Subject: Tracked bomb disposal robot, about 80 a year

We build robots for police and army bomb squads, who buy by tender and keep a machine for ten years. We want a tracked robot that one operator drives from a distance. It has to pick up or move a suspect object. It also has to aim two disruptors at it, without coming back to be refitted.

It must lift 29 kg anywhere it can reach on level ground, and grip things up to 200 mm across. It should reach 600 mm ahead of its tracks and 1.6 m up, for car boots and luggage racks. The disruptors are recoilless, with 32 mm barrels. Each is about 780 mm long, weighs 2.5 kg and is fired from 24 V.

It works indoors and out, in rain and mud, so IP65. It has to pass a 700 mm doorway and, with everything drawn in, ride in a 1.25 m deep lift. It should climb 40 degree stairs and keep up with a brisk walk, 6 km/h. A cut or thrown track must not strand it beside a device. Squads lift it into a van by hand, so we set 94 kg with both disruptors aboard.

One charge of its 24 V supply should last three hours of ordinary work, which averages about 80 W. One press of a stop button must halt all motion and make firing impossible. With the power off, nothing may sag or roll away.

This is a premium product. Reliability and repair by the squad's own technician count for more than price, but we can't carry heavy tooling at this volume.

We are a mid-sized machinery firm. We and our regular suppliers can machine, cast, mould, form, weld, print and coat in most common materials, assemble electronics, and buy in standard drives and parts.

---

**What the jobs ask of the machine**

29 kg is 284 N. The worst cases are that load held level at full reach, and a 40 degree stair. The doorway and the lift set the plan size. Eighty robots a year favour plate, tube, bar and bought drives over dies.

**Design decisions**

1. **Six driven wheels, three inside each track.** A toothed track on sprockets and idlers grips well, but the robot stops when the track comes off. I use three 250 mm pneumatic wheels a side, all driven, with a rubber track over them. Without its tracks the robot still drives.
   - Tyre pressure tensions the track, so there is no idler. The tyres drive it by friction, and 32 steel guides a side keep it on.
   - Between the wheels, a stair edge can push the lower run up 40 mm before it meets a skid.
   - Width over the guides is 2 × (258 + 44) = 604 mm.

2. **Drive sized by the stairs.** At a mass of about 102 kg, a 40 degree stair asks 102 × 9.81 × sin 40° = 643 N. At 128 mm from the axle to the middle of the belt, that is 41 N m a side.
   - Each 500 W gear motor gives 30 N m continuously and 68 N m at peak, so stairs use the short-time rating.
   - At 150 rpm and 128 mm to the middle of the belt, speed is 7.2 km/h.
   - The two 196 mm motors don't fit end to end in a 340 mm wide hull, so they lie one behind the other.

3. **Chains, and one special bearing.** 08B chains link the motor to the rear axle, the rear axle to the middle one, and the middle one to the front. The axle pitch of 317 mm is 25 chain pitches less 0.5 mm for slack.
   - At peak torque the motor chain pulls 68 / 0.0285 = 2.39 kN.
   - It pulls 53.6 mm inboard of a bearing pair 26 mm apart, which puts 2.39 × 79.6 / 26 = 7.3 kN on the inner bearing. That exceeds a 6204 ball bearing's static rating of about 6.6 kN.
   - The inner bearing of each rear axle is therefore a 20204 barrel roller of the same size.

4. **Two arms, side by side.** One arm with both claw and disruptors would carry about 11 kg more at the wrist, or 115 N m. Decision 6 shows that the shoulder has no room for it. The right arm carries the claw, the left one the disruptors, and the mast stands between them.

5. **Telescopes instead of elbows or fixed arms.** A fixed arm of full length would make the robot about 1.42 m long. An elbow halfway along would have to hold 284 N at 0.92 m, or 261 N m. A telescope with 410 mm stroke needs neither.
   - A 35 × 3 mm tube slides in a 50 × 4 mm square one, both 6061. At the nose, load and own weight bend it with about 290 N m: 290,000 / 2,225 mm³ = 130 MPa, against a yield of about 275.
   - The claw sits 56 mm to one side, which twists the slide with 16 N m. A square acetal piston in the square tube takes that.
   - Fully out, only 118 mm of overlap remains. At a friction of 0.2 the slides drag with about 1.1 kN if they bear at their outer ends, and about 2 kN if they bear at their middles. The screw drive gives 1.8 kN, and 2.8 at its peak.
   - The friction of the 4 mm pitch screw holds a raised arm, but vibration can make that creep, so the motor has a spring brake. Even without friction, 40 kg would put only 40 × 9.81 × 0.004 / 2π = 0.25 N m on the screw. Through the gears that is 0.18 at the motor, where the brake holds 0.5.

6. **Shoulders pushed by self-locking actuators.** The load asks 284 × 1.451 m = 412 N m, and the arm's own weight about 70 more. Two 3,000 N actuators work on a lever of 97.6 mm at the lowest position, giving 586 N m. The lever shrinks to 48 mm at the top, where the arm stands upright and the load's moment has fallen further.

7. **Worm drives where a joint must hold.** At the wrist, 29 kg in the level claw asks 113 N m with the claw's own weight. A module 3 worm set with a 9 N m motor is rated at 120.
   - Turret tilt and pan carry far less: the disruptors ask 5 kg × 9.81 × 0.31 m = 15 N m. A module 2 set rated at 75 N m serves both.
   - All three motors have spring brakes. Fixed stops end each range.

8. **A claw that rolls without end.** The grip motor turns with the palm, so rolling leaves the grip alone, and a slip ring feeds it.
   - A push rod moves both fingers and opens the tips to 254 mm.
   - With 3,000 N on the rod, each finger presses with about 270 N at the vee when nearly shut.
   - The rod is 17-4PH, because its cross-drilled end sees an estimated 235 MPa. That is about the yield of ordinary 303 stainless.

9. **A sprung bar against tipping back on stairs.** A 400 N gas spring acts 55 mm from the hinge and presses the rollers down with 400 × 55 / 218 = 101 N. The bar hinges, so it can follow the stair.

10. **Supply, stop and cables.** A 4 kg lithium iron phosphate pack, 25.6 V and 12.5 Ah, lifts out at the front. Lead-acid would weigh 9.6 kg and give less at this rate. On stairs the two drive motors draw 2 × 26 × 41 / 30 = 71 A, and the pack gives 80 A steadily. It may only be charged above freezing. Either the hatch's stop button or the radio's run line drops one contactor, which cuts every motor and the tool sockets.
    - At rest each tool socket is shorted and cut off at both poles. Firing also needs the arming key.
    - Cables cross each telescope in an energy chain and plug in at the wrist. Slip rings serve claw roll, turret pan and camera pan.
    - Six cameras cover front, rear, claw, both barrels and the view from the mast.

**How the pieces are made**

- Hull: 5052, mostly 3 and 5 mm sheet, laser-cut, folded, welded and powder coated. The deck is 5 mm 6061.
- Towers, sills and finger plates: laser-cut aluminium, with the pivot holes drilled or reamed afterwards.
- Arm tubes: bought precision drawn and sawn. The outer tube's cheeks are reamed in line after welding, since welding moves them.
- Axle carriers: turned 6061. One 47 mm bore holds both bearings, so it is cut in one chucking.
- Axles: turned 42CrMo4 with milled keyseats.
- Worm cases, claw housing and cradles: milled 6061. Castings would need tooling for 80 to 160 pieces a year.
- Spur gears: hobbed C45, blackened.
- Tracks: rubber pressed round a bought endless polyester ply. This shape needs a mould.
- Bought: motors, worm sets, actuators, wheels, chains, bearings, seals, cameras and radio.

**Order of assembly**

1. Weld and coat the hull; add the bumper and the anti-flip bar.
2. Fit axle carriers, sprockets, motors and chains, then close the two ports in the belly.
3. Fit boards, radio, contactor and wiring.
4. Build up the deck with rails and sockets, screw it down, then fit hatch and battery.
5. Fit skids and soft wheels, work the tracks over them, rivet in the guides and inflate.
6. Set up mast and camera head.
7. Build each telescope on the bench, hang it between its towers and pin its actuators.
8. Bolt on claw and turret, add the video aerial, then dress the cables.

For service, fuses and main plugs lie under the hatch. Changing a board or a drive motor means lifting the deck, with 16 screws and two latches.

**Check against the brief**

None of the changes called for below is in the model that follows yet. They hold up its release, and so does the open question of the luggage rack.

- Lift 29 kg anywhere in reach: missed for wet, smooth objects. The shoulder has the torque, 482 N m of 586. The wrist needs 113 N m of its 120, or about 116 with the fingers wide open and their vees 9 mm further out. The 120 rests on the worm's efficiency, so it is to be tested, as is the slide's drag. A smooth object hanging straight down needs a pad friction of 0.53, also to be tested. Wet pads can give less, so the claw must press twice as hard, which needs 0.26 but a stronger drive. The claw housing has no room for one and must grow in width, not length: 4 / 284 = 14 mm more would use up the wrist's margin.
- Grip 200 mm: missed. The tips open to 254, so the object fits, but at 200 the fingers lean outward by about 27 degrees, and below a friction of tan 27° = 0.51 they push it out. The tips must pivot to lie flat, at their vees 181 mm along the fingers: at the full 35 degrees that leaves 2 × 181 × sin 35° = 208 mm. The fingers must bow outward to clear the object, and the hold is to be tested.
- Reach: missed for luggage racks. Each figure is met on its own, 675 mm ahead of the tracks and 1.84 m up. At 1.6 m up, the fingertips only come level with the front of the tracks. That is short of any luggage rack. For 600 mm there the arm would need 395 mm more, which overloads the shoulder. How far in must it reach?
- Two disruptors ready beside the claw: met, in two 32 mm cradles on an arm of their own, with 250 degrees of tilt and 315 of pan. Each socket gives 24 V through 12 ohms, so 2 A at most; whether that fires them is to be tested.
- 700 mm doorway: met, 604.
- 1.25 m lift: met, 1,120 mm from track to anti-flip rollers, arms in and claw raised.
- 94 kg: missed. The pieces add up to about 102 kg with both disruptors. Wheels, drive and hull must lose at least 8, plus whatever the other changes add. The model has no handles to lift it by, so these must be added.
- 40 degree stairs: torque met at the short-time rating, 41 N m of 68. The drives' 60 A breaker is too small for 71 A, and for the 66 A at 94 kg, so the contactor unit needs a larger one that still suits the pack's 80 A. Motor heat, track grip and balance are to be tested.
- 6 km/h: met, 7.2 at rated motor speed.
- One operator at a distance: radio, tether socket and cameras are aboard. The control station isn't in the model and has to be designed, and the radio's range tested.
- Driving without a track: met once the track is clear of the wheels. Whether a cut one clears itself is to be tested. That side then sits 20 mm lower and the rear rollers touch the floor.
- Three hours: 240 Wh of a nominal 320; to be tested.
- IP65: to be tested.
- Stop and firing lockout: missed. The circuit provides both, but a welded contact would defeat it, so a second contactor must stand in series, and the robot must not start with either one welded. Room for the second one, its cables and the contacts that report a weld have to be worked out, and the whole is to be tested.
- Holding without power: missed for 29 kg gripped more than 67 mm off the claw's centre, until the stronger roll brake named below is in. Otherwise provided by brakes, on the telescopes too, by self-locking actuators and, in the grip, by the friction of its M8 screw; to be tested.
- Premium price, no heavy tooling: not costed. The tracks need a mould, whose share in the price of 160 tracks a year has to be worked out before release.
- Ten years' service and repair by the squad's technician: to be tested. Boards and drive motors lie under a deck that carries both arms; how a technician lifts and props it must be settled first.

Trade-offs I accept, the first two only with the changes named:

- With 29 kg at full reach, the robot tips on an estimated 14 degree slope, and on a gentler one once it is 8 kg lighter. From 7 degrees on, a tilt sensor on the main board bars reaching out. It must bar driving too until a telescope switch shows the arm drawn in; where that switch sits and how it is wired has to be worked out.
- The roll drive turns 29 kg only if it is gripped within 8 / 284 = 28 mm of its centre. Its brake holds 0.05 × 150 × 43 / 17 = 19 N m at the palm, which is enough up to 19 / 284 = 67 mm. Further off the object swings round, so the wider claw housing must also take a stronger roll brake and gears.
- The turret has its full range only with its arm raised and run out, and it must be run out before the mast folds.
- Apart from the telescope switch, the arms have no position sensors, so the operator works by camera.

design.py (build123d, millimetres) builds the pieces and their assembly, and ends with product, the parts list, where each made piece names the folder of its shop programs. Its other words: bodies: what moves as one, the first standing still; joins: how the copies of a body hold; joints: a tree, each at 0 in the pose drawn; stops: copies that meet at the end of a range; loops: pins that close a linkage; couples: gears, screws, belts and cables; order: each copy with the way it comes from, and how far; show: about six seconds of the product at work; slings: cloth or cord fast to two bodies; yearly: how many are made in a year; spec: the ratings, loads, sizes and flows of such a product; drives: what moves each axis; tools: tool points with their payload; harnesses: wires and cables with their ends, holds and runs, cut to length. Part 1 of 6:

FILE: design.py
"""Six-wheeled tracked bomb disposal robot with a claw arm, a turret arm and a camera mast."""

import functools
import math
from contextlib import contextmanager

from build123d import *


# ---------------------------------------------------------------- running gear
TYRE_R, TYRE_W = 125, 80
TYRE_GROWTH = 0.8  # at 2 bar the tyres swell this far into the track, and tension it with about 300 N
BELT_T, BELT_W, CLEAT_H, CLEATS = 6, 84, 14, 32
PLY_AT, PLY_T, PLY_W = 2, 2, 80
AXLE_PITCH = 317  # 25 pitches of chain, less 0.5 for slack
AXLE_Y = (-AXLE_PITCH, 0, AXLE_PITCH)
AXLE_Z = TYRE_R + BELT_T + CLEAT_H
TRACK_X = 258
TRACK_LENGTH = 4 * AXLE_PITCH + 2 * math.pi * TYRE_R
GUIDE_T, GUIDE_W, GUIDE_OUT, GUIDE_RIVET, GUIDE_SEAT = 2, 18, 44, 31, 1
RIVET_WASHER = 1
RIVET_GRIP = RIVET_WASHER + BELT_T - GUIDE_SEAT + GUIDE_T
CARRIER_L, CARRIER_FLANGE, CARRIER_PCD = 53, 10, 72
AXLE_SPACER, AXLE_BEARING, BEARING_SPACER, RING_SEAT = 15, 14, 12, 1.6
PILOT_HOLE, PILOT_T = 41, 3
AXLE_FLOAT = 0.2  # of a rear axle's outer rings in their carrier
AXLE_SHOULDER = PILOT_T + 2 * AXLE_BEARING + BEARING_SPACER
HUB_START, HUB_FACE, HUB_END, WHEEL_PCD = 59, 81, 111, 72
CHAIN_PITCH, CHAIN_ROLLER, CHAIN_PLATE, SPROCKET_TEETH, SPROCKET_L, SPROCKET_T = 12.7, 8.5, 11.8, 14, 25, 7.2  # ISO 606 08B-1
SPROCKET_R = CHAIN_PITCH / 2 / math.sin(math.pi / SPROCKET_TEETH)
SHOE_T, SHOE_HALF, SHOE_SCREWS, SHOE_STEP, SHOE_ROWS = 25, 36, [(-28, -43), (28, -43)], 7, 3
SHOE_SPARES = [(y, z + k * SHOE_ROWS * SHOE_STEP) for y, z in SHOE_SCREWS for k in (1, 2)]  # plugged holes further up the hull's side
MOTOR_LINKS = {1: 8, -1: 17}  # pitches from the rear axle to the left and the right motor
MOTOR_X, MOTOR_PCD, BRACKET_T = 102, 65, 5
BRACKET_BOLTS, RIB_T, RIB_H = [(-24, -44), (-24, 44)], 6, 24
BRACKET_TOP, TIE_BARS, TIE_PITCH = 43, [(-44, 30), (44, 30)], 14

# ---------------------------------------------------------------- hull and deck
HULL_X, HULL_Y, HULL_Z, HULL_CHIN = 175, 378, 78, 50
SIDE_T, TUB_T, RIM_T, GASKET_T, DECK_T = 5, 3, 8, 2, 5
SQUEEZE = 1  # gaskets are cut this much thicker than they sit
DECK_Z = 222
RIM_Z = DECK_Z - DECK_T - GASKET_T - RIM_T
FLOOR_Z = HULL_Z + TUB_T
RIM_W, RIM_NECK, RIM_LUG = 23, 14, 15
DECK_SCREWS = [(x, y) for x in (-164, 164) for y in (-350, -230, -110, -20, 130, 264)] + [(x, y) for x in (-68, 68) for y in (-365, 365)]
DECK_SPACERS, DECK_SPACER_D = DECK_SCREWS + [(-164, 365), (164, 365)], 12  # the deck's hard seat
HATCH, HATCH_Y, HATCH_RIM = (92, 170), 30, 14  # over the fuses and plugs; it slides aside and swings up between the actuators
HATCH_SCREWS = [(s * (HATCH[0] + HATCH_RIM) / 2, y) for s in (-1, 1) for y in (-90, -42, 24, 90)] + [(0, -92), (0, 92)]
HATCH_UNITS = {"Stop button": (-22, -62), "Arming key switch": (22, -62), "Power switch": (0, -32)}  # worked from the side, 450 behind the stowed muzzles
CHAIN_PORT, CHAIN_PORT_X = (46, 108), 135  # under the rear chains; the front ones are reached through the battery well
CHAIN_PORT_SCREWS = [(s * (CHAIN_PORT[0] + HATCH_RIM) / 2, y) for s in (-1, 1) for y in (-61, -14, 14, 61)]
RAIL, RAIL_X, RAIL_LIP = 40, 122, 4.3  # 40 x 40 profile, slot 8
RAIL_Z = DECK_Z + RAIL / 2
RAIL_SCREWS = (-340, -100, 60, 335)
FRONT_CAMERA_Z, FRONT_CAMERA_SCREW = 184, 17
BUMPER_Z, BUMPER_T, EYE_X, BUMPER_SCREW_X = 146, 20, 128, 88
LATCH_X, LATCH_SCREWS = 156, (176, 194)
REAR_EYES = [(-150, 190), (150, 190)]
REAR_PORTS, PORT_THREAD = {"Charge socket": (-85, 180), "Breather": (-52, 180), "Tether socket": (85, 180), "Intercom": (118, 180)}, 16
SKID_Y, SKID_T, SKID_SCREWS = AXLE_PITCH / 2, 5, [(y, z) for y in (-12, 12) for z in (136, 154)]
SKID_OUT, SKID_SHELF, SKID_TOP, SKID_BEND = 98, 112, 174, 8
BATTERY, BATTERY_NOTCH, BATTERY_Y, TRAY_T = (176, 167, 130), 50, -212, 2
COVER, COVER_T, CORNER_GAP, CLEAT_BLOCK = (200, 193, 36), 2, 5, (40, 14, 28)
CLEAT_SCREWS = [(-13, 14), (13, 14)]
VENT, VENTS, VENT_SLOT, VENT_PITCH = (68, 28), [(-58, -19), (58, -19)], (8, 18), 10  # in the cover's rear wall, the hull's highest place
COVER_SCREW = COVER[1] / 2 + CLEAT_BLOCK[1] / 2
BOARD, BOARD_Y, BOARD_X = (62, 150, 2), -40, 66
BOARD_HOLES = [(x, y) for x in (-26, 26) for y in (-70, 70)]
DAMPERS, DAMPER_H, STANDOFF_H = [(x, y) for x in (-66, 66) for y in (-45, 45)], 15, 14
LINK_PINS = ["+24V"] * 4 + ["BUS_A", "BUS_B"] + ["GND"] * 4 + ["+12V", "SIDE"]
ARM_PINS = ["LAMPS", "+12V", "ROLL_BRAKE", "TOOL_A", "ROLL_A", "PITCH_A", None, "GND", "PITCH_BRAKE", "TOOL_B", "ROLL_B", "PITCH_B"]
# M23, 19 pins: 6, 12 and 19 are the heavy contacts, and FIRE has only grounded neighbours
SOCKET_PINS = ["FIRE", "RETURN", "VIDEO2", "LAMPS", "TOOL_A", "OUT_A", "PITCH_A", "PITCH_B", "ROLL_A", "ROLL_B", "+12V", "GND",
               "SCREEN1", "SCREEN2", "PITCH_BRAKE", "TOOL_B", "ROLL_BRAKE", "VIDEO1", "OUT_B"]
MAST_PINS = ["+12V_MAST", "GND", "ZOOM", "MAST_LAMPS", "VIDEO_ZOOM", "SCREEN_ZOOM", "PAN_A", "PAN_B", "TILT_A", "TILT_B", "VIDEO_REAR", "SCREEN_REAR"]
RADIO_PINS, BUS_PINS = ["+12V_RADIO", "GND", "TX", "RX", "VIDEO", "GND", "RUN"], ["BUS_A", "BUS_B", "GND", "ENABLE"]
STOP_PINS, FRONT_PINS = ["+24V_FEED", "+COIL", "COIL", None, "INHIBIT"], ["+12V_FRONT", "GND", "VIDEO_FRONT"]
HATCH_PINS = ["+24V_FEED", "+24V_LOGIC", "+24V_LOGIC", "+COIL", "KEY_IN", "GND", "KEY_OUT", "+24V"]  # the last has no wire: it feeds the logic on the test bench
CAMERA_PINS, FIRE_PINS = ["+12V", "GND", "LAMPS"], ["FIRE", "RETURN"]
RING_PINS = FIRE_PINS + ["VIDEO1", "SCREEN1", "VIDEO2", "SCREEN2", "+12V", "LAMPS", "GND", "TOOL_A", "COIL_GND", "TOOL_B"]
OUTPUT_PINS = ["OUTPUT1_A", "OUTPUT1_B", "OUTPUT2_B", "OUTPUT2_A"]
SHELF_Z, SHELF_X, SHELF_Y, SHELF_T = 137, 77, 278, 3
SOCKET_Y, SOCKET_X, MAST_SOCKET_Y, LEAD_SOCKET_Y = 334, 48, 250, -85
LEAD_SOCKET_X = (68, 36)
DECK_LEADS = {"Claw": (-92, (140, 250), 11), "Turret": (92, (140, 250), 12), "Mast": (40, (145, 200), 5.6)}  # x, ties and bundle under the deck
AERIAL_SOCKETS = [(42, 280), (-42, 280)]
TAIL_ROLLER, TAIL_PIVOT, TAIL_TOP, TAIL_KNEE = (630, 36), (412, 120), (412, 192), (585, 48)
TAIL_HALF, TAIL_IN, TAIL_T, TAIL_SCREWS = 10, 10.2, 6, (146, 176)
STRUT_L, STRUT_STROKE, STRUT_ROD, STRUT_PISTON = math.dist(TAIL_TOP, TAIL_KNEE), 70, 112, 10

# ---------------------------------------------------------------- arms: x along the arm from its pivot, z up
PIVOT_Y, PIVOT_Z = 350, 355
SHOULDER_RANGE = (-4, 96)
SHOULDER_PLAY = 1  # takes up the scatter of rail and plates
CRANK = (88, 66)
FOOT_Y, FOOT_Z = 16, 277
ACTUATOR_X, ACTUATOR_EYE, ACTUATOR_SHUT, ACTUATOR_STROKE = 56, 20, 278, 161
ARM_REST_Y, ARM_REST_H = -302, 20
PIN_D, PIN_GROOVE = 12, 66.3
TOWER_IN, TOWER_T, TRUNNION_D, TRUNNION_PCD = 35, 10, 20, 34
SILL_BOLT, *TOWER_BOLTS = [(y, RAIL_Z - PIVOT_Z) for y in (-333, -64, -32, 0)]
TUBE, TUBE_WALL, TUBE_START, TUBE_END, CHEEK_T = 50, 4, -22, 525, 8
TUBE_BORE, NOSE_END = TUBE - 2 * TUBE_WALL, TUBE_END + 8
INNER_D, INNER_WALL, INNER_START, STROKE = 35, 3, 5, 410
GUIDE_L, GUIDE_SIDE, GUIDE_FLAT = 55, TUBE_BORE - 0.4, 25
BUFFER_SIDE, BUFFER_CORNER, BUFFER_BORE, BUFFER_T = 39, 6, INNER_D - 1, 6
PISTON_L, BUFFER_SEAT = GUIDE_L - BUFFER_T, INNER_START - BUFFER_T
NUT_PIN, NUT_PIN_D, NUT_PIN_L = 25, 6, 16
HEAD, SOCKET_DEPTH, HEAD_BOLTS = 535, 60, (16, 44)  # where wrist and turret begin when drawn in
NOSE_SCREWS = [(x, z) for x in (503, 516) for z in (-16.5, 16.5)]
SHIELD_SCREWS, SHIELD_T = [(365, 0), (470, 0)], 2
TAIL_SCREW = [(-8, -15), (-8, 15)]
CASE_HALF, TAIL_PLATE, GEAR_COVER = 33, 10, 23
SCREW_GEAR, MOTOR_GEAR, GEAR_W = 56, 40, 8  # module 1
MOTOR_DROP = (SCREW_GEAR + MOTOR_GEAR) / 2
TAIL_FACE = TUBE_START - TAIL_PLATE
COVER_BOLTS = [(y, z) for y in (-26, 26) for z in (26, -66)]
RETAINER_D, RETAINER_PCD, RETAINER_HOLES = 50, 40, 6
CARRIER_W, CARRIER_H, CARRIER_R, CARRIER_FIXED, CARRIER_LINK, CARRIER_SLOPE = 28, 18, 55, 394, 17, 7
LANE, LANE_TIES = 19.7, (140, 246, 352)

# ---------------------------------------------------------------- worm drive: the wheel turns about y, the worm along x
WORM_HALF, PLATE_T, MOTOR_SOCKET = 20, 4, 100
WRIST, BLOCK_HALF, HOOD = (120, 14), 24, (138, 43)
CAP_SCREWS = [(y, z) for y in (-14.5, 14.5) for z in (-14.5, 14.5)]


class WormSize:
    """A worm set and its case, from the wheel's axis; and the box round it, from the end of the arm."""

    def __init__(self, module, teeth, worm_d, face, half, pocket):
        self.module, self.teeth, self.worm_d, self.face, self.half, self.pocket = module, teeth, worm_d, face, half, pocket
        self.centres, self.lead, self.bearing = (module * teeth + worm_d) / 2, math.pi * module, half - 12
        self.top = self.centres + WORM_HALF
        self.screws = [(s * x, z) for x, z in ((half - 7, 7 - half), (half - 5.5, self.centres - 22)) for s in (-1, 1)]
        self.cap_screws = [(y, self.centres + z) for y, z in CAP_SCREWS]
        self.motor_face, self.roof = WRIST[0] - half - PLATE_T, WRIST[1] + self.top + 3
        self.hood_start, self.hood_low = self.motor_face - HOOD[0], self.roof - HOOD[1]
        self.hood_screws = [(self.hood_start + 7, z) for z in (self.hood_low + 7, self.roof - 10)]
        self.chain_end, self.junction = self.hood_start + 17, self.hood_start + 43
        self.socket = (self.motor_face - MOTOR_SOCKET, WRIST[1] + self.centres)


TURRET_WORM = WormSize(module=2, teeth=30, worm_d=24, face=16, half=40, pocket=70)
PITCH_WORM = WormSize(module=3, teeth=25, worm_d=25, face=20, half=46, pocket=85)  # 3.0 kN on the teeth with 29 kg in the level claw
SHAFT_BORE, RING_FLOOR = 9, 16
FLANGE_FACE, FLANGE_D, FLANGE_PCD, WORM_MOTOR_PCD, WORM_PILOT = 31, 49, 38, 24, 15
FLANGE_DOWELS, DOWEL_HOLE = [(0, -FLANGE_PCD / 2), (0, FLANGE_PCD / 2)], 5.1
PLATE_OUT = WORM_HALF + PLATE_T
WHEEL_HALF, OUTPUT_SHOULDER, DISC_RIM, DISC_NOSE, SEAL_AT, SEAL_W, SHAFT_END = 10, 19, 1, 44, 20.5, 4, 25
PITCH_RANGE, PAN_RANGE, TILT_RANGE = (-120, 90), (-247.5, 67.5), (-244, 6)  # from the worm's direction
LUG_AT, LUG_R, LUG_W, STOP_T = 105, 33, 10, 6  # the flange's lug ends pitch and pan
PEG_AT, PEG_R, PEG_D = 120, 30, 8  # a dowel in each turret link ends the tilt
PITCH_STOP_SCREWS, SIDE_STOP_SCREWS, STOP_DOWEL = PITCH_WORM.screws[:2], TURRET_WORM.screws[::2], (0, -36)

# ---------------------------------------------------------------- wrist and claw: x along the claw from the pitch axis
HOUSING_R, HOUSING_L, HOUSING_FLOOR, HOUSING_ROOM, LID_T = 38, 171, 4, 42, 3
ROLL_Y = FLANGE_FACE + HOUSING_FLOOR + HOUSING_ROOM / 2
LID_SCREWS, NOSE_BLOCK_SCREWS = [(-19, -26.5), (-19, 26.5)], [(x, z) for x in (128, 154) for z in (-25, 25)]
FRONT_SCREWS = [(y, z) for y in (-13, 13) for z in (-28, 28)]
MOTOR_PLATE_SCREWS = [(y, z) for y in (-16.5, 16.5) for z in (-28, 28)]
ROLL_MODULE, ROLL_GEAR, ROLL_PINION = 0.8, 43, 17
ROLL_OFFSET = ROLL_MODULE * (ROLL_GEAR + ROLL_PINION) / 2
NOSE_START, GRIP_FACE, PALM_START, PALM_SCREW, ROLL_BEARINGS = 97, 100, 107.5, 113, (120, 164)
ROD_D, ROD_BACK, GRIP_NUT_D, GRIP_NUT_L, GRIP_TRAVEL = 16, 77, 18, 20, 37.3
CLAW_CAMERA_SCREWS = [(113, -12), (113, 12)]
PALM_T, PALM_PIN, FINGER_PIN, KNUCKLE = 14, (184, 22), (205, 15), (27, 65)
LINK_L = math.dist(PALM_PIN, (FINGER_PIN[0] + KNUCKLE[0], FINGER_PIN[1] + KNUCKLE[1]))
FINGER_GAP, FINGER_T, FINGER_L, FINGER_OPEN, PAD_T = 17, 4, 217, 35, 3
FINGER_OUT = FINGER_GAP / 2 + FINGER_T
TIP_SCREWS = [(133, 11), (144, 0)]
PAD_FACE, PAD_W, GRIP_POINT = PAD_T - FINGER_PIN[1], 8, 181
TIP_FACE = [(136, PAD_FACE + 3), (140, PAD_FACE), (GRIP_POINT - 28, PAD_FACE), (GRIP_POINT, PAD_FACE + 8), (GRIP_POINT + 28, PAD_FACE), (FINGER_L, PAD_FACE)]

# ---------------------------------------------------------------- turret
LINK_IN, LINK_T, LINK_TOP, PAN_BASE_T = 37, 12, 91, 6
PAN_X, PAN_Z = -66, LINK_TOP + PAN_BASE_T + WORM_HALF  # from the tilt axis
PAN_BASE_SCREWS, LINK_CLAMP = (-14, 12), (-24, 66)
BARREL_X, BARREL_Y, BARREL_Z, BARREL_D, CRADLE_W, BEAM_T = -54, 60, 34, 32, 52, 12  # from the middle of the pan flange
CRADLE_START, CRADLE_END, CLAMP_X, CRADLE_LOW, CRADLE_TOP = -150, -76, -125, -13, 62
CRADLE_BOLTS = [(-132, BEAM_T / 2), (-90, BEAM_T / 2)]
BOX, BOX_AT = (130, 45, 82), (-133, 28)
BOX_LID_SCREWS = [(BOX_AT[0] + x, BOX_AT[1] + z) for x in (-60, 60) for z in (-36, 36)]
OUTPUT_POSTS, BOX_ENTRIES = [(-90, 50), (-90, 6)], [(36, z) for z in (12, 28, 44)]
TOOL_BOARD, TOOL_BOARD_AT, TOOL_STANDOFF_H = (70, 48, 1.6), (-135, 37), 6
TOOL_BOARD_HOLES = [(x, y) for x in (-30, 30) for y in (-19, 19)]
AIM_SCREWS = [(-21, -7), (21, -7)]

# ---------------------------------------------------------------- mast, camera head and aerials
MAST_Y, MAST_HINGE_Z, MAST_D, MAST_WALL, UPPER_D, UPPER_WALL = 310, 385, 35, 2.3, 30, 2.5
COLLAR_D, COLLAR_Z, HEAD_Z, MAST_PLATE_T = 49, 542, 730, 5
MAST_FOOT_SCREWS, MAST_SIDE_SCREWS, MAST_STOP_SCREWS = [(0, -6), (0, 26)], [(-14, 18), (34, 18)], [(28, 200), (48, 200)]
MAST_LOCK, LOCK_TRAVEL, MAST_REST_Y, MAST_REST_D = 38, 6, -38, 12
SPIGOT_D, SPIGOT_SCREWS = UPPER_D - 2 * UPPER_WALL - 0.2, (-20, -44)
HEAD_BASE, HEAD_FLOOR = (106, 56, 50), 23
HEAD_LID_SCREWS = [(x, y) for x in (-48, 48) for y in (-23, 23)]
PAN_PLATE_SCREWS = [(-24, 0), (24, 0)]
YOKE_IN, YOKE_T, YOKE_W, YOKE_AXIS = 31, 22, 32, 64
YOKE_SCREWS, YOKE_COVER_SCREWS = [(YOKE_IN + 6, -11), (YOKE_IN + 6, 11)], [(y, z) for y in (-10, 10) for z in (17, YOKE_AXIS + 16)]
BASE_COVER_SCREWS, BASE_FOOT = [(-10, 11), (10, 11)], (0, -HEAD_BASE[2] - LID_T)  # the yoke's covers run down the base's sides
HEAD_MOTOR_SCREWS = [(18, -8), (18, 8)]
CAMERA, CAMERA_STOPS = (60, 112, 60), [(-38.5, -12), (38.5, -12)]
CAMERA_LID_SCREWS, ZOOM_SCREWS = [(x, y) for x in (-26.5, 26.5) for y in (-50, 50)], [(0, -30), (0, -15)]
LAMPS, LAMP_SCREWS, LAMP_LEAD = [(0, 24), (0, -24)], [(-20, 0), (20, 0)], (-10, 0)
AERIAL_AT, AERIAL_Z, OUTRIGGER_SCREWS = (240, 430), 352, [(12, -52), (12, -38)]
SHORT_AERIAL_X, SHORT_AERIAL_Z, SHORT_AERIAL_TURN = -42, 490, 45

# ---------------------------------------------------------------- the pose
CLAW_LIFT, CLAW_OUT, WRIST_DOWN, CLAW_ROLL, FINGER_ANGLE = 16, 278, 87, 90, 10
TURRET_LIFT, TURRET_OUT, TURRET_TILT = -4, 0, 6
CAMERA_DOWN = 18

# ---------------------------------------------------------------- standards
PITCHES = {2: 0.4, 2.5: 0.45, 3: 0.5, 4: 0.7, 5: 0.8, 6: 1, 8: 1.25, 10: 1.5, 12: 1.75}
CLEARANCE = {2: 2.4, 2.5: 2.9, 3: 3.4, 4: 4.5, 5: 5.5, 6: 6.6, 8: 9}
CAP_HEADS = {3: (5.5, 2.5), 4: (7, 3), 5: (8.5, 4), 6: (10, 5), 8: (13, 6)}  # ISO 4762: head, key
BUTTON_HEADS = {3: (5.7, 2), 4: (7.6, 2.5), 5: (9.5, 3), 6: (10.5, 4), 8: (14, 5)}  # ISO 7380: head, key
LOCK_NUTS = {4: (7, 3.2, 5), 5: (8, 4.7, 6.2), 6: (10, 5.2, 7), 8: (13, 6.8, 9.2)}  # ISO 10511: flats, hexagon, height
BEARINGS = {"6204": (20, 47, 14), "6804": (20, 32, 7), "6805": (25, 37, 7), "6904": (20, 37, 9), "7001": (12, 28, 8), "7002": (15, 32, 9), "20204": (20, 47, 14)}
BEARING_KINDS = {"6904": ("deep groove ball", 36), "7001": ("angular contact ball", 22), "7002": ("angular contact ball", 30), "20204": ("barrel roller", 114)}  # grams
KEY_W, KEYSEAT_FLOOR, KEYWAY_TOP = 6, 6.5, 12.8  # DIN 6885 on a 20 mm shaft
LEAD_IN, END_THREAD, CLOSE_M8, WASHER_T = 0.4, 18, 8.4, 1.6
ALU, SHEET, STAINLESS, BRONZE, ACETAL = "aluminium 6061-T6", "aluminium 5052-H32", "stainless steel 303", "phosphor bronze", "acetal (POM)"
HARD_ALU, ALLOY, SPONGE = "aluminium 7075-T6", "alloy steel 42CrMo4", "foam"  # the steel is bought quenched and tempered; the foam is closed-cell EPDM
BLACK, POWDER = "#1e1f23 anodised aluminium", "black paint"

# ================================================================ features
PIECES, MAKERS, FEATURES = {}, {}, {}
OPEN = []
WAYS = {"+X": Vector(1, 0, 0), "-X": Vector(-1, 0, 0), "+Y": Vector(0, 1, 0), "-Y": Vector(0, -1, 0), "+Z": Vector(0, 0, 1), "-Z": Vector(0, 0, -1)}
CUT = Mode.SUBTRACT


def piece(name, **entry):
    """Lists a piece, and keeps the holes, threads and profiles that its function draws."""
    def listed(function):
        @functools.cache
        def maker():
            OPEN.append(FEATURES.setdefault(name, []))
            shape = function()
            OPEN.pop()
            return shape
        PIECES[name], MAKERS[name], maker.piece = entry, maker, name
        return maker
    return listed


def made(name, material=ALU, finish=BLACK, **words):
    return piece(name, folder=name.lower().replace(" ", "_"), material=material, finish=finish, **words)


def bought(name, sold_as, material, finish, grams, **words):
    return piece(name, bought=sold_as, material=material, finish=finish, grams=grams, **words)


def note(kind, **sizes):
    OPEN[-1].append(dict(kind=kind, **sizes))


def spots(face, level, points=((0, 0),)):
    """Places on a face that looks toward `face`; points are (y, z), (x, z) or (x, y)."""
    spread = {"X": lambda a, b: (level, a, b), "Y": lambda a, b: (a, level, b), "Z": lambda a, b: (a, b, level)}[face[1]]
    return [Plane(spread(*p), x_dir=WAYS["+Y" if face[1] == "X" else "+X"], z_dir=WAYS[face]).location for p in points]


def circle_of(diameter, count, start=0, centre=(0, 0)):
    angles = [math.radians(start + 360 * k / count) for k in range(count)]
    return [(centre[0] + diameter / 2 * math.cos(a), centre[1] + diameter / 2 * math.sin(a)) for a in angles]


def outline(*corners):
    """A face through corners (a, b) or (a, b, radius)."""
    points, edges, ends = [Vector(*c[:2]) for c in corners], [], []
    for k, corner in enumerate(corners):
        here = points[k]
        if len(corner) < 3:
            ends.append((here, here))
            continue
        back, on = (points[k - 1] - here).normalized(), (points[(k + 1) % len(points)] - here).normalized()
        half = math.acos(back.dot(on)) / 2
        run = corner[2] / math.tan(half)
        ends.append((here + back * run, here + on * run))
        edges.append(Edge.make_three_point_arc(ends[-1][0], here + (back + on).normalized() * corner[2] * (1 / math.sin(half) - 1), ends[-1][1]))
    edges += [Edge.make_line(a[1], b[0]) for a, b in zip(ends, ends[1:] + ends[:1]) if (a[1] - b[0]).length > 1e-6]
    face = Face(Wire(edges))
    return face if face.normal_at().Z > 0 else -face


def oblong(a0, a1, b0, b1, radius=0):
    return outline(*[(*p, radius) if radius else p for p in ((a0, b0), (a1, b0), (a1, b1), (a0, b1))])


def centred(width, height, radius=0, at=(0, 0)):
    return oblong(at[0] - width / 2, at[0] + width / 2, at[1] - height / 2, at[1] + height / 2, radius)


def disc(diameter, at=(0, 0)):
    return Pos(*at) * Face(Wire.make_circle(diameter / 2))


def hexagon(flats):
    return outline(*circle_of(flats / math.cos(math.pi / 6), 6))


def pear(start, start_r, end, end_r):
    """Two circles and the tangents between them."""
    a, b = Vector(*start), Vector(*end)
    way = (b - a).normalized()
    lean = math.degrees(math.acos((start_r - end_r) / (b - a).length))
    left, right = way.rotate(Axis.Z, lean), way.rotate(Axis.Z, -lean)
    return Face(Wire([Edge.make_line(a + right * start_r, b + right * end_r), Edge.make_three_point_arc(b + right * end_r, b + way * end_r, b + left * end_r),
                      Edge.make_line(b + left * end_r, a + left * start_r), Edge.make_three_point_arc(a + left * start_r, a - way * start_r, a + right * start_r)]))


def slot(start, end, width):
    return pear(start, width / 2, end, width / 2)


def flatted(diameter, flat):
    """A D section, with its flat toward +x."""
    x = flat - diameter / 2
    y = math.sqrt(diameter ** 2 / 4 - x * x)
    return Face(Wire([Edge.make_three_point_arc((x, y), (-diameter / 2, 0), (x, -y)), Edge.make_line((x, -y), (x, y))]))


def folded(points, thickness, radius):
    """The section of bent sheet: the metal lies to the left of the line through the points."""
    points = [Vector(*p) for p in points]
    normals = [(b - a).normalized().rotate(Axis.Z, 90) for a, b in zip(points, points[1:])]
    near, far = [], []
    for k, p in enumerate(points):
        before, after = normals[max(k - 1, 0)], normals[min(k, len(normals) - 1)]
        q = p + (before + after) * thickness / (1 + before.dot(after))
        radii = [(radius + thickness,), (radius,)][::1 if before.cross(after).Z > 0 else -1] if 0 < k < len(normals) else [(), ()]
        near.append((p.X, p.Y, *radii[0]))
        far.append((q.X, q.Y, *radii[1]))
    return outline(*near, *far[::-1])


def slab(axis, start, end, *faces, mode=Mode.ADD):
    """Extrudes sketches along an axis; they are drawn in (y, z), (x, z) or (x, y)."""
    plane = {"X": Plane.YZ.offset(start), "Y": Plane.XZ.offset(-start), "Z": Plane.XY.offset(start)}[axis]
    extrude([plane * f for sketch in faces for f in sketch.faces()], amount=abs(end - start), dir=WAYS[("+" if end > start else "-") + axis], mode=mode)


def spun(*profile):
    """A solid about z through (diameter, z)."""
    return Solid.revolve(Face(Wire.make_polygon([(d / 2, 0, z) for d, z in profile])), 360, Axis.Z)


def turned(outside, inside=(), edge=LEAD_IN):
    """Steps (diameter, from, to) about z, outside and inside, with each outer corner chamfered."""
    ring = [(d / 2, z) for d, *ends in outside for z in ends]
    ring += [(d / 2, z) for d, *ends in inside for z in ends][::-1] or [(0, outside[-1][2]), (0, outside[0][1])]
    ring, profile = [Vector(*p) for p in ring], []
    for before, here, after in zip(ring[-1:] + ring, ring, ring[1:] + ring[:1]):
        a, b = here - before, after - here
        broken = edge and here.X > 0 and a.cross(b).Z > 0 and min(a.length, b.length) > 2.2 * edge
        profile += [here - a.normalized() * edge, here + b.normalized() * edge] if broken else [here]
    note("turned", profile=[(p.X, p.Y) for p in profile])
    add(spun(*[(2 * p.X, p.Y) for p in profile]))


def groove(diameter, start, width):
    note("groove", d=diameter, start=start, width=width)
    add(spun((diameter, start), (diameter + 8, start), (diameter + 8, start + width), (diameter, start + width)), mode=CUT)


def sink(places, *profile):
    tool = spun((0, 0), *profile, (0, profile[-1][1]))
    add([place * tool for place in places], mode=CUT)


def drill(places, diameter, depth):
    note("drill", places=places, d=diameter, depth=depth)
    sink(places, (diameter, 0), (diameter, -depth))


def clear(places, screw, depth):
    drill(places, CLEARANCE[screw], depth)


def countersink(places, screw, depth):
    """For ISO 10642."""
    hole, head = CLEARANCE[screw], 2.24 * screw
    note("drill", places=places, d=hole, depth=depth, mouth=head)
    sink(places, (head, 0), (hole, (hole - head) / 2), (hole, -depth))


def ream(places, diameter, depth):
    """An H7 seat with its lead-in."""
    note("ream", places=places, d=diameter, depth=depth, mouth=diameter + 2 * LEAD_IN)
    sink(places, (diameter + 2 * LEAD_IN, 0), (diameter, -LEAD_IN), (diameter, -depth))


def tap(places, size, depth, blind=True, pitch=None):
    pitch = pitch or PITCHES[size]
    note("tap", places=places, d=size, depth=depth, pitch=pitch, blind=blind)
    sink(places, (size, 0), (size, -depth), *([(size - pitch, -depth), (size - pitch, -depth - 2 * pitch)] if blind else []))


def male_thread(size, start, end, pitch=None):
    note("thread", d=size, start=start, end=end, pitch=pitch or PITCHES[size])


def keyseat(start, end, side=1):
    """For a DIN 6885 key 6 x 6 in a 20 mm shaft."""
    slab("X", side * KEYSEAT_FLOOR, side * KEYWAY_TOP, slot((0, start + KEY_W / 2), (0, end - KEY_W / 2), KEY_W), mode=CUT)


def keyway(start, end, both=False):
    """For a DIN 6885 key 6 x 6 in a 20 mm bore, or two opposite."""
    slab("Z", start, end, oblong(-KEYWAY_TOP * both, KEYWAY_TOP, -KEY_W / 2, KEY_W / 2), mode=CUT)


def toothed(module, teeth, backlash, shift=0, outside=math.inf):
    """A 20 degree involute outline, with a tooth on +x; the profile may be shifted outward, and topped at an outside radius."""
    pitch_r, angle = module * teeth / 2, math.radians(20)
    base, root, tip = pitch_r * math.cos(angle), pitch_r - 1.25 * module + shift, min(pitch_r + module + shift, outside)
    low, backlash = max(base, root + 0.2 * bool(shift)), backlash - 2 * shift * math.tan(angle)

    def flank(radius, middle, side):
        roll = math.acos(min(base / radius, 1))
        half = (math.pi * module / 2 - backlash) / (2 * pitch_r) + math.tan(angle) - angle - math.tan(roll) + roll
        return Vector(radius, 0).rotate(Axis.Z, middle + side * math.degrees(half))
    edges = []
    for k in range(teeth):
        middle, step = 360 * k / teeth, 360 / teeth
        for side in (-1, 1):
            edges.append(Edge.make_three_point_arc(*[flank(r, middle, side) for r in (low, (low + tip) / 2, tip)]))
            if low > root:
                edges.append(Edge.make_line(flank(root, middle, side), flank(low, middle, side)))
        edges.append(Edge.make_three_point_arc(flank(tip, middle, -1), Vector(tip, 0).rotate(Axis.Z, middle), flank(tip, middle, 1)))
        edges.append(Edge.make_line(flank(root, middle, 1), flank(root, middle + step, -1)))
    return Face(Wire(edges))


def spur_teeth(module, teeth, backlash=0.06):
    note("teeth", module=module, teeth=teeth, backlash=backlash)
    slab("Z", 0, GEAR_W, disc(module * (teeth + 6)) - toothed(module, teeth, backlash), mode=CUT)


def flatted_bore(diameter, flat, length):
    note("flatted", d=diameter, flat=flat, length=length)
    slab("Z", 0, length, flatted(diameter, flat), mode=CUT)


def pan(width, length, height, thickness):
    """A tray with four flanges, open at the corners; a negative height folds them down from z = 0."""
    for axis, across, along in (("Y", width, length), ("X", length, width)):
        line = [(-across / 2, height), (-across / 2, 0), (across / 2, 0), (across / 2, height)]
        slab(axis, CORNER_GAP - along / 2, along / 2 - CORNER_GAP, folded(line[::1 if height > 0 else -1], thickness, thickness))


# ================================================================ standard parts
def make_screw(standard, size, length):
    with BuildPart() as screw:
        if standard == "ISO10642":
            add(spun((0, 0), (2.24 * size, 0), (size, -0.62 * size), (size, -length), (0, -length)))
            top, key = 0, BUTTON_HEADS[size][1]
        elif standard == "ISO7380":
            (head, key), top = BUTTON_HEADS[size], 0.55 * size
            revolve(Plane.XZ * outline((0, top), (0.36 * head, top, 0.55 * size), (head / 2, 0.15 * top), (head / 2, 0), (size / 2, 0), (size / 2, -length), (0, -length)), Axis.Z)
        elif standard == "ISO4762":
            (head, key), top = CAP_HEADS[size], size
            add(spun((0, top), (0.9 * head, top), (head, 0.9 * top), (head, 0), (size, 0), (size, -length), (0, -length)))
        else:
            slab("Z", -length, 0, disc(size))
            top, key = 0, size / 2
        if standard == "ISO4017":
            slab("Z", 0, round(0.66 * size, 1), hexagon(LOCK_NUTS[size][0]))
        else:
            slab("Z", top - 0.4 * size, top, hexagon(key), mode=CUT)
    return screw.part


def make_lock_nut(size):
    flats, body, height = LOCK_NUTS[size]
    with BuildPart() as nut:
        slab("Z", 0, body, hexagon(flats))
        add(spun((0, body), (0.94 * flats, body), (0.8 * flats, height), (0, height)))
        slab("Z", 0, height, disc(size), mode=CUT)
    return nut.part


def make_ring(bore, outside, width):
    with BuildPart() as ring:
        slab("Z", 0, width, disc(outside) - disc(bore))
    return ring.part


def make_key(length):
    with BuildPart() as key:
        slab("X", KEYSEAT_FLOOR, KEYSEAT_FLOOR + KEY_W, slot((0, KEY_W / 2), (0, length - KEY_W / 2), KEY_W))
    return key.part


def standard(name, sold_as, function, *sizes, **words):
    if name not in PIECES:
        piece(name, bought=sold_as, **words)(lambda: function(*sizes))
    return name


def screw(kind, size, length):
    """A2-70. Each screw in a tapped hole takes thread lock, which also seals it."""
    norm = {"Cap": "ISO4762", "Button": "ISO7380", "Countersunk": "ISO10642", "Hexagon": "ISO4017", "Set": "ISO4026"}[kind]
    return standard(f"{kind} screw M{size}x{length}", f"{norm} M{size}x{length}", make_screw, norm, size, length, finish="stainless steel", material="stainless steel 304")


def lock_nut(size):
    return standard(f"Lock nut M{size}", f"ISO10511 M{size}", make_lock_nut, size, finish="stainless steel", material="stainless steel 304")


def key(length):  # tight in a P9 keyseat, and drawn size on size
    return standard(f"Key 6x{length}", f"parallel key DIN 6885 A 6 x 6 x {length}", make_key, length, material="steel C45", finish="steel", grams=round(0.27 * length))


def bearing_rings(number):
    bore, outside, width = BEARINGS[number]
    race = round(bore + 0.32 * (outside - bore), 1)
    sold_as, outer, inner = f"BEARING {number}", {}, {}
    if number in BEARING_KINDS:
        kind, grams = BEARING_KINDS[number]
        sold_as = f"{kind} bearing {number}, {bore} x {outside} x {width}"
        outer, inner = [dict(material="steel", finish="steel", grams=round(share * grams, 1)) for share in (0.7, 0.3)]
    return (standard(f"Bearing {number} outer ring", sold_as, make_ring, race + 0.1, outside, width, **outer),
            standard(f"Bearing {number} inner ring", sold_as, make_ring, bore, race, width, **inner))


def make_lip_seal(shaft, outside, width):
    """Its lip is drawn free, 0.2 into the shaft."""
    wall = (outside - shaft) / 3
    with BuildPart() as seal:
        add(spun((outside, 0), (outside, width), (shaft + 0.6, width), (shaft - 0.4, width / 4), (shaft + wall, width / 4), (shaft + wall, 0.7 * width), (outside - wall, 0.7 * width), (outside - wall, 0)))
    return seal.part


def lip_seal(shaft, outside, width, kind="Shaft seal"):
    return standard(f"{kind} {shaft}x{outside}", f"{kind.lower()} {shaft} x {outside} x {width}, NBR", make_lip_seal, shaft, outside, width,
                    material="rubber NBR", finish="black rubber", grams=round((outside ** 2 - shaft ** 2) * width / 600, 1))


def bonded_seal(size):
    bore, outside = {4: (4.5, 7), 6: (6.7, 11), 8: (8.7, 14)}[size]
    return standard(f"Sealing washer M{size}", f"bonded seal M{size}, {bore} x {outside} x 1, nitrile, 400 bar", make_ring, bore, outside, 1, material="steel", finish="zinc steel", grams=round(size ** 2 / 90, 1))


@piece("Flange dowel", bought="ISO2338 5x10")
def make_flange_dowel():
    with BuildPart() as dowel:
        turned([(5, 0, 10)])
    return dowel.part


@piece("Pin clip", bought="DIN6799 9", finish="stainless steel")
def make_pin_clip():
    with BuildPart() as clip:
        slab("Z", 0, 1.1, disc(18.5) - disc(9) - oblong(0, 10, -3.8, 3.8))
    return clip.part


@bought("Circlip 20", "shaft circlip DIN 471 20 x 1.2, groove 19 x 1.3", "spring steel", "blackened steel", 1.4, flexible=True)
def make_circlip_20():
    with BuildPart() as clip:
        slab("Z", 0, 1.2, disc(23.4) - disc(19) - oblong(0, 13, -1, 1))
    return clip.part


@bought("End washer", "heavy washer DIN 6340 M8, 8.4 x 23 x 4", "stainless steel 304", "stainless steel", 11)
def make_end_washer():
    return make_ring(8.4, 23, 4)


@piece("Washer M8", bought="ISO7089 M8", finish="stainless steel", material="stainless steel 304")
def make_washer_m8():  # spans the slot in a motor bracket
    return make_ring(CLOSE_M8, 16, WASHER_T)


@bought("Slot nut", "slot nut M8 for slot 8", "steel", "zinc steel", 10)
def make_slot_nut():
    with BuildPart() as nut:
        slab("Y", -11, 11, outline((-8, 0), (-8, -2.5), (-4.6, -6.7), (4.6, -6.7), (8, -2.5), (8, 0)))
        tap(spots("+Z", 0), 8, 6.7, blind=False)
    return nut.part


CLAMP_EYE, MOUNT_H, STUB, MOTOR_PILOT = (13, 8), 4, 4, 1.5


def make_cable_clamp(bundle):
    (y, z), r = CLAMP_EYE, bundle / 2 + 2.5
    with BuildPart() as clamp:
        slab("X", -5, 5, outline((-5, 0), (y + r, 0), (y + r, z + r, r - 0.1), (y - r, z + r, r - 0.1), (y - r, 2), (-5, 2)) - disc(bundle, CLAMP_EYE))
        clear(spots("+Z", 2), 3, 2)
    return clamp.part


@bought("Tie mount", "adhesive cable tie mount 16 x 10", "PA6", "black plastic", 1)
def make_tie_mount():
    with BuildPart() as mount:
        slab("Y", -5, 5, outline((-8, 0), (8, 0), (5, MOUNT_H), (-5, MOUNT_H)) - oblong(-3, 3, 1, MOUNT_H - 1))
    return mount.part


def make_bung(hole, cable):
    with BuildPart() as plug:
        turned([(round(1.08 * hole, 1), -3, 0), (hole + 4, 0, 2)], [(cable, -3, 2)])
    return plug.part


def bung(hole, cable):
    return standard(f"Grommet {hole}x{cable}", f"push-in sealing grommet for a {hole} mm hole and one {cable} mm cable, IP67", make_bung, hole, cable, material="rubber EPDM", finish="black rubber", grams=1)


def gear_motor(diameter, length, pcd, count, size, start, pilot):
    """A planetary gear motor's case behind its face at z = 0, and the pilot that centres it."""
    with BuildPart() as case:
        turned([(diameter - 1, -length, -0.42 * length), (diameter, -0.42 * length, 0), (pilot - 0.02, 0, MOTOR_PILOT)])
        tap(spots("+Z", 0, circle_of(pcd, count, start)), size, 2.2 * size, blind=False)
    return case.part


def socket_stub(face, level, at, size=8):
    """The M8 or M12 socket of a motor or a camera."""
    slab(face[1], level - WAYS[face].dot(Vector(2, 2, 2)), level + WAYS[face].dot(Vector(1, 1, 1)) * STUB, disc(size, at))


def motor_shaft(diameter, flat, flat_from, length):
    with BuildPart() as shaft:
        slab("Z", -8, -5, disc(diameter + 2))
        slab("Z", -5, flat_from, disc(diameter))
        slab("Z", flat_from, length, flatted(diameter - 0.03, flat - 0.03) if flat else disc(diameter))
    return shaft.part


def shaft_room(diameter):
    add(spun((0, MOTOR_PILOT), (diameter + 0.06, MOTOR_PILOT), (diameter + 0.06, -4.95), (diameter + 2.1, -4.95), (diameter + 2.1, -8.05), (0, -8.05)), mode=CUT)


# ================================================================ hull
HULL_LINE = [(-HULL_Y, RIM_Z), (-HULL_Y, HULL_Z + HULL_CHIN), (HULL_CHIN - HULL_Y, HULL_Z), (HULL_Y - HULL_CHIN, HULL_Z), (HULL_Y, HULL_Z + HULL_CHIN), (HULL_Y, RIM_Z)]
FRONT_CAMERA_SCREWS = [(x * FRONT_CAMERA_SCREW, z * FRONT_CAMERA_SCREW) for x in (-1, 1) for z in (-1, 1)]
BUMPER_HOLES = [(s * x, BUMPER_Z) for x in (EYE_X, BUMPER_SCREW_X) for s in (-1, 1)]
SHELF_UNITS = {"Drive controller": ((-50, 321), 30), "Radio": ((69, 321), 30), "Contactor": ((19, 324), 25)}  # place, screws fore and aft


def motor_y(side):
    return AXLE_PITCH - MOTOR_LINKS[side] * CHAIN_PITCH


@made("Hull tub", SHEET, POWDER)
def make_hull_tub():
    with BuildPart() as tub:
        slab("X", SIDE_T - HULL_X, HULL_X - SIDE_T, folded(HULL_LINE, TUB_T, 6))
        drill(spots("-Y", -HULL_Y, [(0, FRONT_CAMERA_Z)]), 32.5, TUB_T)
        tap(spots("-Y", -HULL_Y, [(x, FRONT_CAMERA_Z + z) for x, z in FRONT_CAMERA_SCREWS]), 3, TUB_T, blind=False)
        tap(spots("-Y", -HULL_Y, [(s * LATCH_X, z) for s in (-1, 1) for z in LATCH_SCREWS]), 3, TUB_T, blind=False)
        clear(spots("-Y", -HULL_Y, BUMPER_HOLES), 8, TUB_T)
        clear(spots("+Y", HULL_Y, [(0, z) for z in TAIL_SCREWS] + REAR_EYES), 8, TUB_T)
        drill(spots("+Y", HULL_Y, REAR_PORTS.values()), PORT_THREAD + 0.3, TUB_T)
        clear(spots("-Z", HULL_Z, [(s * (MOTOR_X + x), motor_y(s) + y) for s in (-1, 1) for x, y in BRACKET_BOLTS]), 8, TUB_T)
        clear(spots("-Z", HULL_Z, [(x, BOARD_Y + y) for x, y in DAMPERS]), 4, TUB_T)
        for at in ((-CHAIN_PORT_X, SKID_Y), (CHAIN_PORT_X, SKID_Y)):
            slab("Z", HULL_Z, FLOOR_Z, *[Pos(*at) * Rot(0, 0, turn) * oblong(-CHAIN_PORT[0] / 2, CHAIN_PORT[0] / 2, RIB_T + 1, CHAIN_PORT[1] / 2, 8) for turn in (0, 180)], mode=CUT)
            tap(spots("-Z", HULL_Z, shifted(CHAIN_PORT_SCREWS, at)), 4, TUB_T, blind=False)
    return tub.part


@made("Hull side", SHEET, POWDER)
def make_hull_side():
    with BuildPart() as side:
        slab("X", -SIDE_T, 0, outline(HULL_LINE[0], *[(*p, 6 + TUB_T) for p in HULL_LINE[1:-1]], HULL_LINE[-1]))
        drill(spots("+X", 0, [(y, AXLE_Z) for y in AXLE_Y]), PILOT_HOLE, SIDE_T)
        clear(spots("+X", 0, [p for y in AXLE_Y for p in circle_of(CARRIER_PCD, 4, 45, (y, AXLE_Z))]), 6, SIDE_T)
        tap(spots("+X", 0, [(s * SKID_Y + y, z) for s in (-1, 1) for y, z in SKID_SCREWS]), 5, SIDE_T, blind=False)
        tap(spots("+X", 0, [(s * SKID_Y + y, AXLE_Z + z) for s in (-1, 1) for y, z in SHOE_SCREWS + SHOE_SPARES]), 5, SIDE_T, blind=False)
    return side.part


def rim_frame():
    """Its sides are narrower between the deck's screws."""
    rows = sorted({y for x, y in DECK_SPACERS if abs(x) > RAIL_X})
    bays = [oblong(RIM_NECK - HULL_X, HULL_X - RIM_NECK, a + RIM_LUG, b - RIM_LUG, 6) for a, b in zip(rows, rows[1:])]
    return centred(2 * HULL_X, 2 * HULL_Y, 2) - centred(2 * (HULL_X - RIM_W), 2 * (HULL_Y - RIM_W), 4) - bays


@made("Hull rim", SHEET, POWDER)
def make_hull_rim():
    with BuildPart() as rim:
        slab("Z", 0, RIM_T, rim_frame())
        tap(spots("+Z", RIM_T, DECK_SCREWS), 6, RIM_T, blind=False)
    return rim.part


@made("Floor rib", SHEET, POWDER)
def make_floor_rib():  # leads the pull of the motor chains into the hull's sides
    half = HULL_X - SIDE_T
    with BuildPart() as rib:
        slab("Y", -RIB_T / 2, RIB_T / 2, outline((-half, 0), (half, 0), (half, RIB_H / 2), (MOTOR_X, RIB_H), (-MOTOR_X, RIB_H), (-half, RIB_H / 2)))
    return rib.part


@made("Wall doubler", SHEET, POWDER)
def make_wall_doubler():  # behind the anti-flip bar
    wall = HULL_Y - TUB_T
    with BuildPart() as doubler:
        slab("Y", wall - RIB_T, wall, oblong(-35, 35, SHELF_Z, RIM_Z - 0.5, 2))
        clear(spots("+Y", wall, [(0, z) for z in TAIL_SCREWS]), 8, RIB_T)
    return doubler.part


def gasket(shape, holes=(), size=4):
    with BuildPart() as sheet:
        slab("Z", -SQUEEZE / 2, GASKET_T + SQUEEZE / 2, shape)
        if holes:
            clear(spots("+Z", GASKET_T + SQUEEZE / 2, holes), size, GASKET_T + SQUEEZE)
    return sheet.part


@made("Deck gasket", SPONGE, "black rubber")
def make_deck_gasket():
    return gasket(rim_frame() - [disc(DECK_SPACER_D + 0.5, at) for at in DECK_SPACERS])


@bought("Deck spacer", "spacer washer 6.4 x 12 x 2", "stainless steel 304", "stainless steel", 1.3)
def make_deck_spacer():
    return make_ring(6.4, DECK_SPACER_D, GASKET_T)


def hatch_outline(opening=HATCH):
    return centred(opening[0] + 2 * HATCH_RIM, opening[1] + 2 * HATCH_RIM, 6)


@made("Hatch gasket", SPONGE, "black rubber")
def make_hatch_gasket():
    return gasket(hatch_outline() - centred(*HATCH, 8), HATCH_SCREWS)


@made("Hatch", SHEET, POWDER)
def make_hatch():
    with BuildPart() as hatch:
        slab("Z", 0, COVER_T, hatch_outline())
        clear(spots("+Z", COVER_T, HATCH_SCREWS), 4, COVER_T)
        drill(spots("+Z", COVER_T, HATCH_UNITS.values()), PORT_THREAD + 0.3, COVER_T)
    return hatch.part


@made("Chain port gasket", SPONGE, "black rubber")
def make_chain_port_gasket():
    return gasket(hatch_outline(CHAIN_PORT) - centred(*CHAIN_PORT, 8), CHAIN_PORT_SCREWS)


@made("Chain port cover", SHEET, POWDER)
def make_chain_port_cover():
    with BuildPart() as cover:
        slab("Z", 0, COVER_T, hatch_outline(CHAIN_PORT))
        clear(spots("+Z", COVER_T, CHAIN_PORT_SCREWS), 4, COVER_T)
    return cover.part

@made("Deck", ALU, POWDER)
def make_deck():
    top = functools.partial(spots, "+Z", 0)
    with BuildPart() as deck:
        slab("Z", -DECK_T, 0, centred(2 * HULL_X, 2 * HULL_Y, 3) - centred(BATTERY[0] + 4, BATTERY[1] + 4, 4, (0, BATTERY_Y)))
        slab("Z", -DECK_T, 0, centred(*HATCH, 8, (0, HATCH_Y)), mode=CUT)
        tap(top([(x, HATCH_Y + y) for x, y in HATCH_SCREWS]), 4, DECK_T, blind=False)
        clear(top(DECK_SCREWS), 6, DECK_T)
        clear(top([(s * RAIL_X, y) for s in (-1, 1) for y in RAIL_SCREWS] + [(x, MAST_Y + y) for x, y in MAST_FOOT_SCREWS]), 8, DECK_T)
        tap(top([(0, BATTERY_Y + s * COVER_SCREW) for s in (-1, 1)]), 5, DECK_T, blind=False)
        tap(top([(s * SOCKET_X, SOCKET_Y) for s in (-1, 1)]), 20, DECK_T, blind=False, pitch=1.5)
        tap(top([(0, MAST_SOCKET_Y)] + [(s * x, LEAD_SOCKET_Y) for s in (-1, 1) for x in LEAD_SOCKET_X]), 16, DECK_T, blind=False, pitch=1.5)
        tap(top(AERIAL_SOCKETS), 8, DECK_T, blind=False, pitch=0.75)
    return deck.part


@made("Battery tray", SHEET, POWDER)
def make_battery_tray():
    with BuildPart() as tray:
        pan(BATTERY[0] + 2 * TRAY_T + 1, BATTERY[1] + 2 * TRAY_T + 1, 16, TRAY_T)  # the front shoes' screws draw out over its rim
        slab("Z", 0, TRAY_T, centred(BATTERY[0] - 36, BATTERY[1] - 36, 10), mode=CUT)
    return tray.part


@made("Battery cover", SHEET, POWDER)
def make_battery_cover():
    with BuildPart() as cover:
        pan(COVER[0], COVER[1], -COVER[2], COVER_T)
        for face, side in (("-Y", -1), ("+Y", 1)):
            clear(spots(face, side * COVER[1] / 2, [(x, z - COVER[2] - GASKET_T) for x, z in CLEAT_SCREWS]), 4, COVER_T)
        slab("Y", COVER[1] / 2 - COVER_T, COVER[1] / 2, *[centred(*VENT_SLOT, 2, (x + (k - 2.5) * VENT_PITCH, z)) for x, z in VENTS for k in range(6)], mode=CUT)
    return cover.part


@bought("Battery vent", "self-adhesive membrane vent 68 x 28 for battery cases, ePTFE on gauze, IP67", "polyester", "dark grey plastic", 2)
def make_battery_vent():  # two even out the pressure round the battery, and let gas out if a cell should fail
    with BuildPart() as vent:
        slab("Z", 0, 0.8, centred(*VENT, 3))
    return vent.part


@made("Cover corner", ALU, POWDER)
def make_cover_corner():
    with BuildPart() as corner:
        slab("Z", -COVER[2], 0, centred(CORNER_GAP, CORNER_GAP))
    return corner.part


@made("Cover gasket", SPONGE, "black rubber")
def make_cover_gasket():
    return gasket(centred(COVER[0], COVER[1], 2) - centred(BATTERY[0] + 4, BATTERY[1] + 4, 4))


@made("Cover cleat")
def make_cover_cleat():
    width, thick, height = CLEAT_BLOCK
    with BuildPart() as cleat:
        slab("Y", -thick / 2, thick / 2, oblong(-width / 2, width / 2, 0, height, 3))
        clear(spots("+Y", thick / 2, CLEAT_SCREWS), 4, thick)
        clear(spots("+Z", height), 5, height)
    return cleat.part


@made("Shelf", SHEET, POWDER)
def make_shelf():
    reach = HULL_Y - TUB_T
    with BuildPart() as shelf:
        slab("X", -SHELF_X, SHELF_X, folded([(reach, SHELF_Z), (SHELF_Y, SHELF_Z), (SHELF_Y, FLOOR_Z)], SHELF_T, 4))
        tap(spots("+Z", SHELF_Z, [(x, y + s * half) for (x, y), half in SHELF_UNITS.values() for s in (-1, 1)]), 3, SHELF_T, blind=False)
    return shelf.part


@made("Board tray", SHEET, "aluminium")
def make_board_tray():
    with BuildPart() as tray:
        slab("Z", 0, SHELF_T, centred(2 * BOARD_X + BOARD[0] + 4, BOARD[1] + 4, 4) - centred(110, 116, 10))
        clear(spots("+Z", SHELF_T, DAMPERS), 4, SHELF_T)
        tap(spots("+Z", SHELF_T, [(k * BOARD_X + x, y) for k in (-1, 0, 1) for x, y in BOARD_HOLES]), 3, SHELF_T, blind=False)
    return tray.part


def bare_board(size=BOARD, holes=BOARD_HOLES):
    with BuildPart() as board:
        slab("Z", 0, size[2], centred(*size[:2]))
        drill(spots("+Z", size[2], holes), 3.2, size[2])
    return board.part


@made("Main board", "FR4", "green plastic")
def make_main_board():
    return bare_board()


@made("Arm board", "FR4", "green plastic")
def make_arm_board():
    return bare_board()


@made("Tool board", "FR4", "green plastic")
def make_tool_board():
    return bare_board(TOOL_BOARD, TOOL_BOARD_HOLES)


RAIL_SLOT = [(4.2, RAIL / 2), (4.2, RAIL / 2 - RAIL_LIP), (10, RAIL / 2 - RAIL_LIP), (10, 11.8), (5.6, 7.4)]
RAIL_SIDE = [(RAIL / 2 - 1.5, RAIL / 2), *RAIL_SLOT, *[(-x, z) for x, z in RAIL_SLOT[::-1]], (1.5 - RAIL / 2, RAIL / 2)]
RAIL_SECTION = [(c * x - s * z, s * x + c * z) for c, s in ((1, 0), (0, 1), (-1, 0), (0, -1)) for x, z in RAIL_SIDE]
RAIL_CORE, RAIL_HOLLOWS = 6.75, [[(a * x, b * z) for x, z in ((11.5, 11.5), (18.4, 11.5), (18.4, 18.4), (11.5, 18.4))] for a in (-1, 1) for b in (-1, 1)]


@made("Rail", "aluminium 6063-T6", "aluminium")
def make_rail():
    floor = RAIL_SLOT[-1][1]
    with BuildPart() as rail:
        slab("Y", -HULL_Y, HULL_Y, outline(*RAIL_SECTION) - disc(RAIL_CORE) - [outline(*corners) for corners in RAIL_HOLLOWS])
        tap(spots("-Y", -HULL_Y) + spots("+Y", HULL_Y), 8, 16)
        clear(spots("+X", floor, [(PIVOT_Y + y, 0) for y, _ in [SILL_BOLT, *TOWER_BOLTS]]), 8, 2 * floor)
    return rail.part


@made("Rail cap")
def make_rail_cap():
    with BuildPart() as cap:
        slab("Z", 0, PLATE_T, centred(RAIL, RAIL, 3))
        clear(spots("+Z", PLATE_T), 8, PLATE_T)
    return cap.part


@made("Bumper")
def make_bumper():
    half, high = 143, 14
    with BuildPart() as bumper:
        slab("Y", -BUMPER_T, 0, outline((-half, -high, 3), (half, -high, 3), (half, high, 3), (58, high, 10), (32, 1, 40), (-32, 1, 40), (-58, high, 10), (-half, high, 3)))
        clear(spots("-Y", -BUMPER_T, [(x, 0) for x, _ in BUMPER_HOLES]), 8, BUMPER_T)
        drill(spots("-Y", -BUMPER_T, [(-7, -6.5), (7, -6.5)]), 4, BUMPER_T)
    return bumper.part


@made("Skid", SHEET, POWDER)
def make_skid():
    bottom, neck, foot = 60, 22, 42
    with BuildPart() as skid:
        slab("Y", -foot, foot, folded([(0, SKID_TOP), (0, SKID_SHELF), (SKID_OUT, SKID_SHELF), (SKID_OUT, bottom)], SKID_T, SKID_BEND))
        slab("X", 0, SKID_OUT + SKID_T, outline((-neck, SKID_TOP, 4), (-neck, SKID_SHELF - 10), (-foot, bottom, 3), (foot, bottom, 3), (neck, SKID_SHELF - 10), (neck, SKID_TOP, 4)), mode=Mode.INTERSECT)
        clear(spots("+X", SKID_T, SKID_SCREWS), 5, SKID_T)
    return skid.part


@made("Skid gusset", SHEET, POWDER)
def make_skid_gusset():
    low, top, end, clip = SKID_SHELF + SKID_T, SKID_TOP - 4, SKID_OUT - SKID_BEND, SKID_BEND + 1
    with BuildPart() as gusset:
        slab("Y", -SKID_T / 2, SKID_T / 2, outline((SKID_T, top), (SKID_T, low + clip), (SKID_T + clip, low), (end, low), (end, low + 6), (SKID_T + 6, top)))
    return gusset.part


def eye_bolt(length):
    with BuildPart() as eye:
        add(spun((0, -length), (8, -length), (8, 0), (20, 0), (18, 5), (10, 8), (0, 8)))
        male_thread(8, 0, -length)
        with Locations((0, 0, 20)):
            Torus(14, 3.8, rotation=(90, 0, 0))
    return eye.part


@bought("Tow eye", "eye bolt M8 x 35, stainless", "stainless steel 316", "stainless steel", 60)
def make_tow_eye():
    return eye_bolt(35)


@bought("Rear tow eye", "eye bolt M8 x 15, stainless", "stainless steel 316", "stainless steel", 52)
def make_rear_tow_eye():
    return eye_bolt(15)
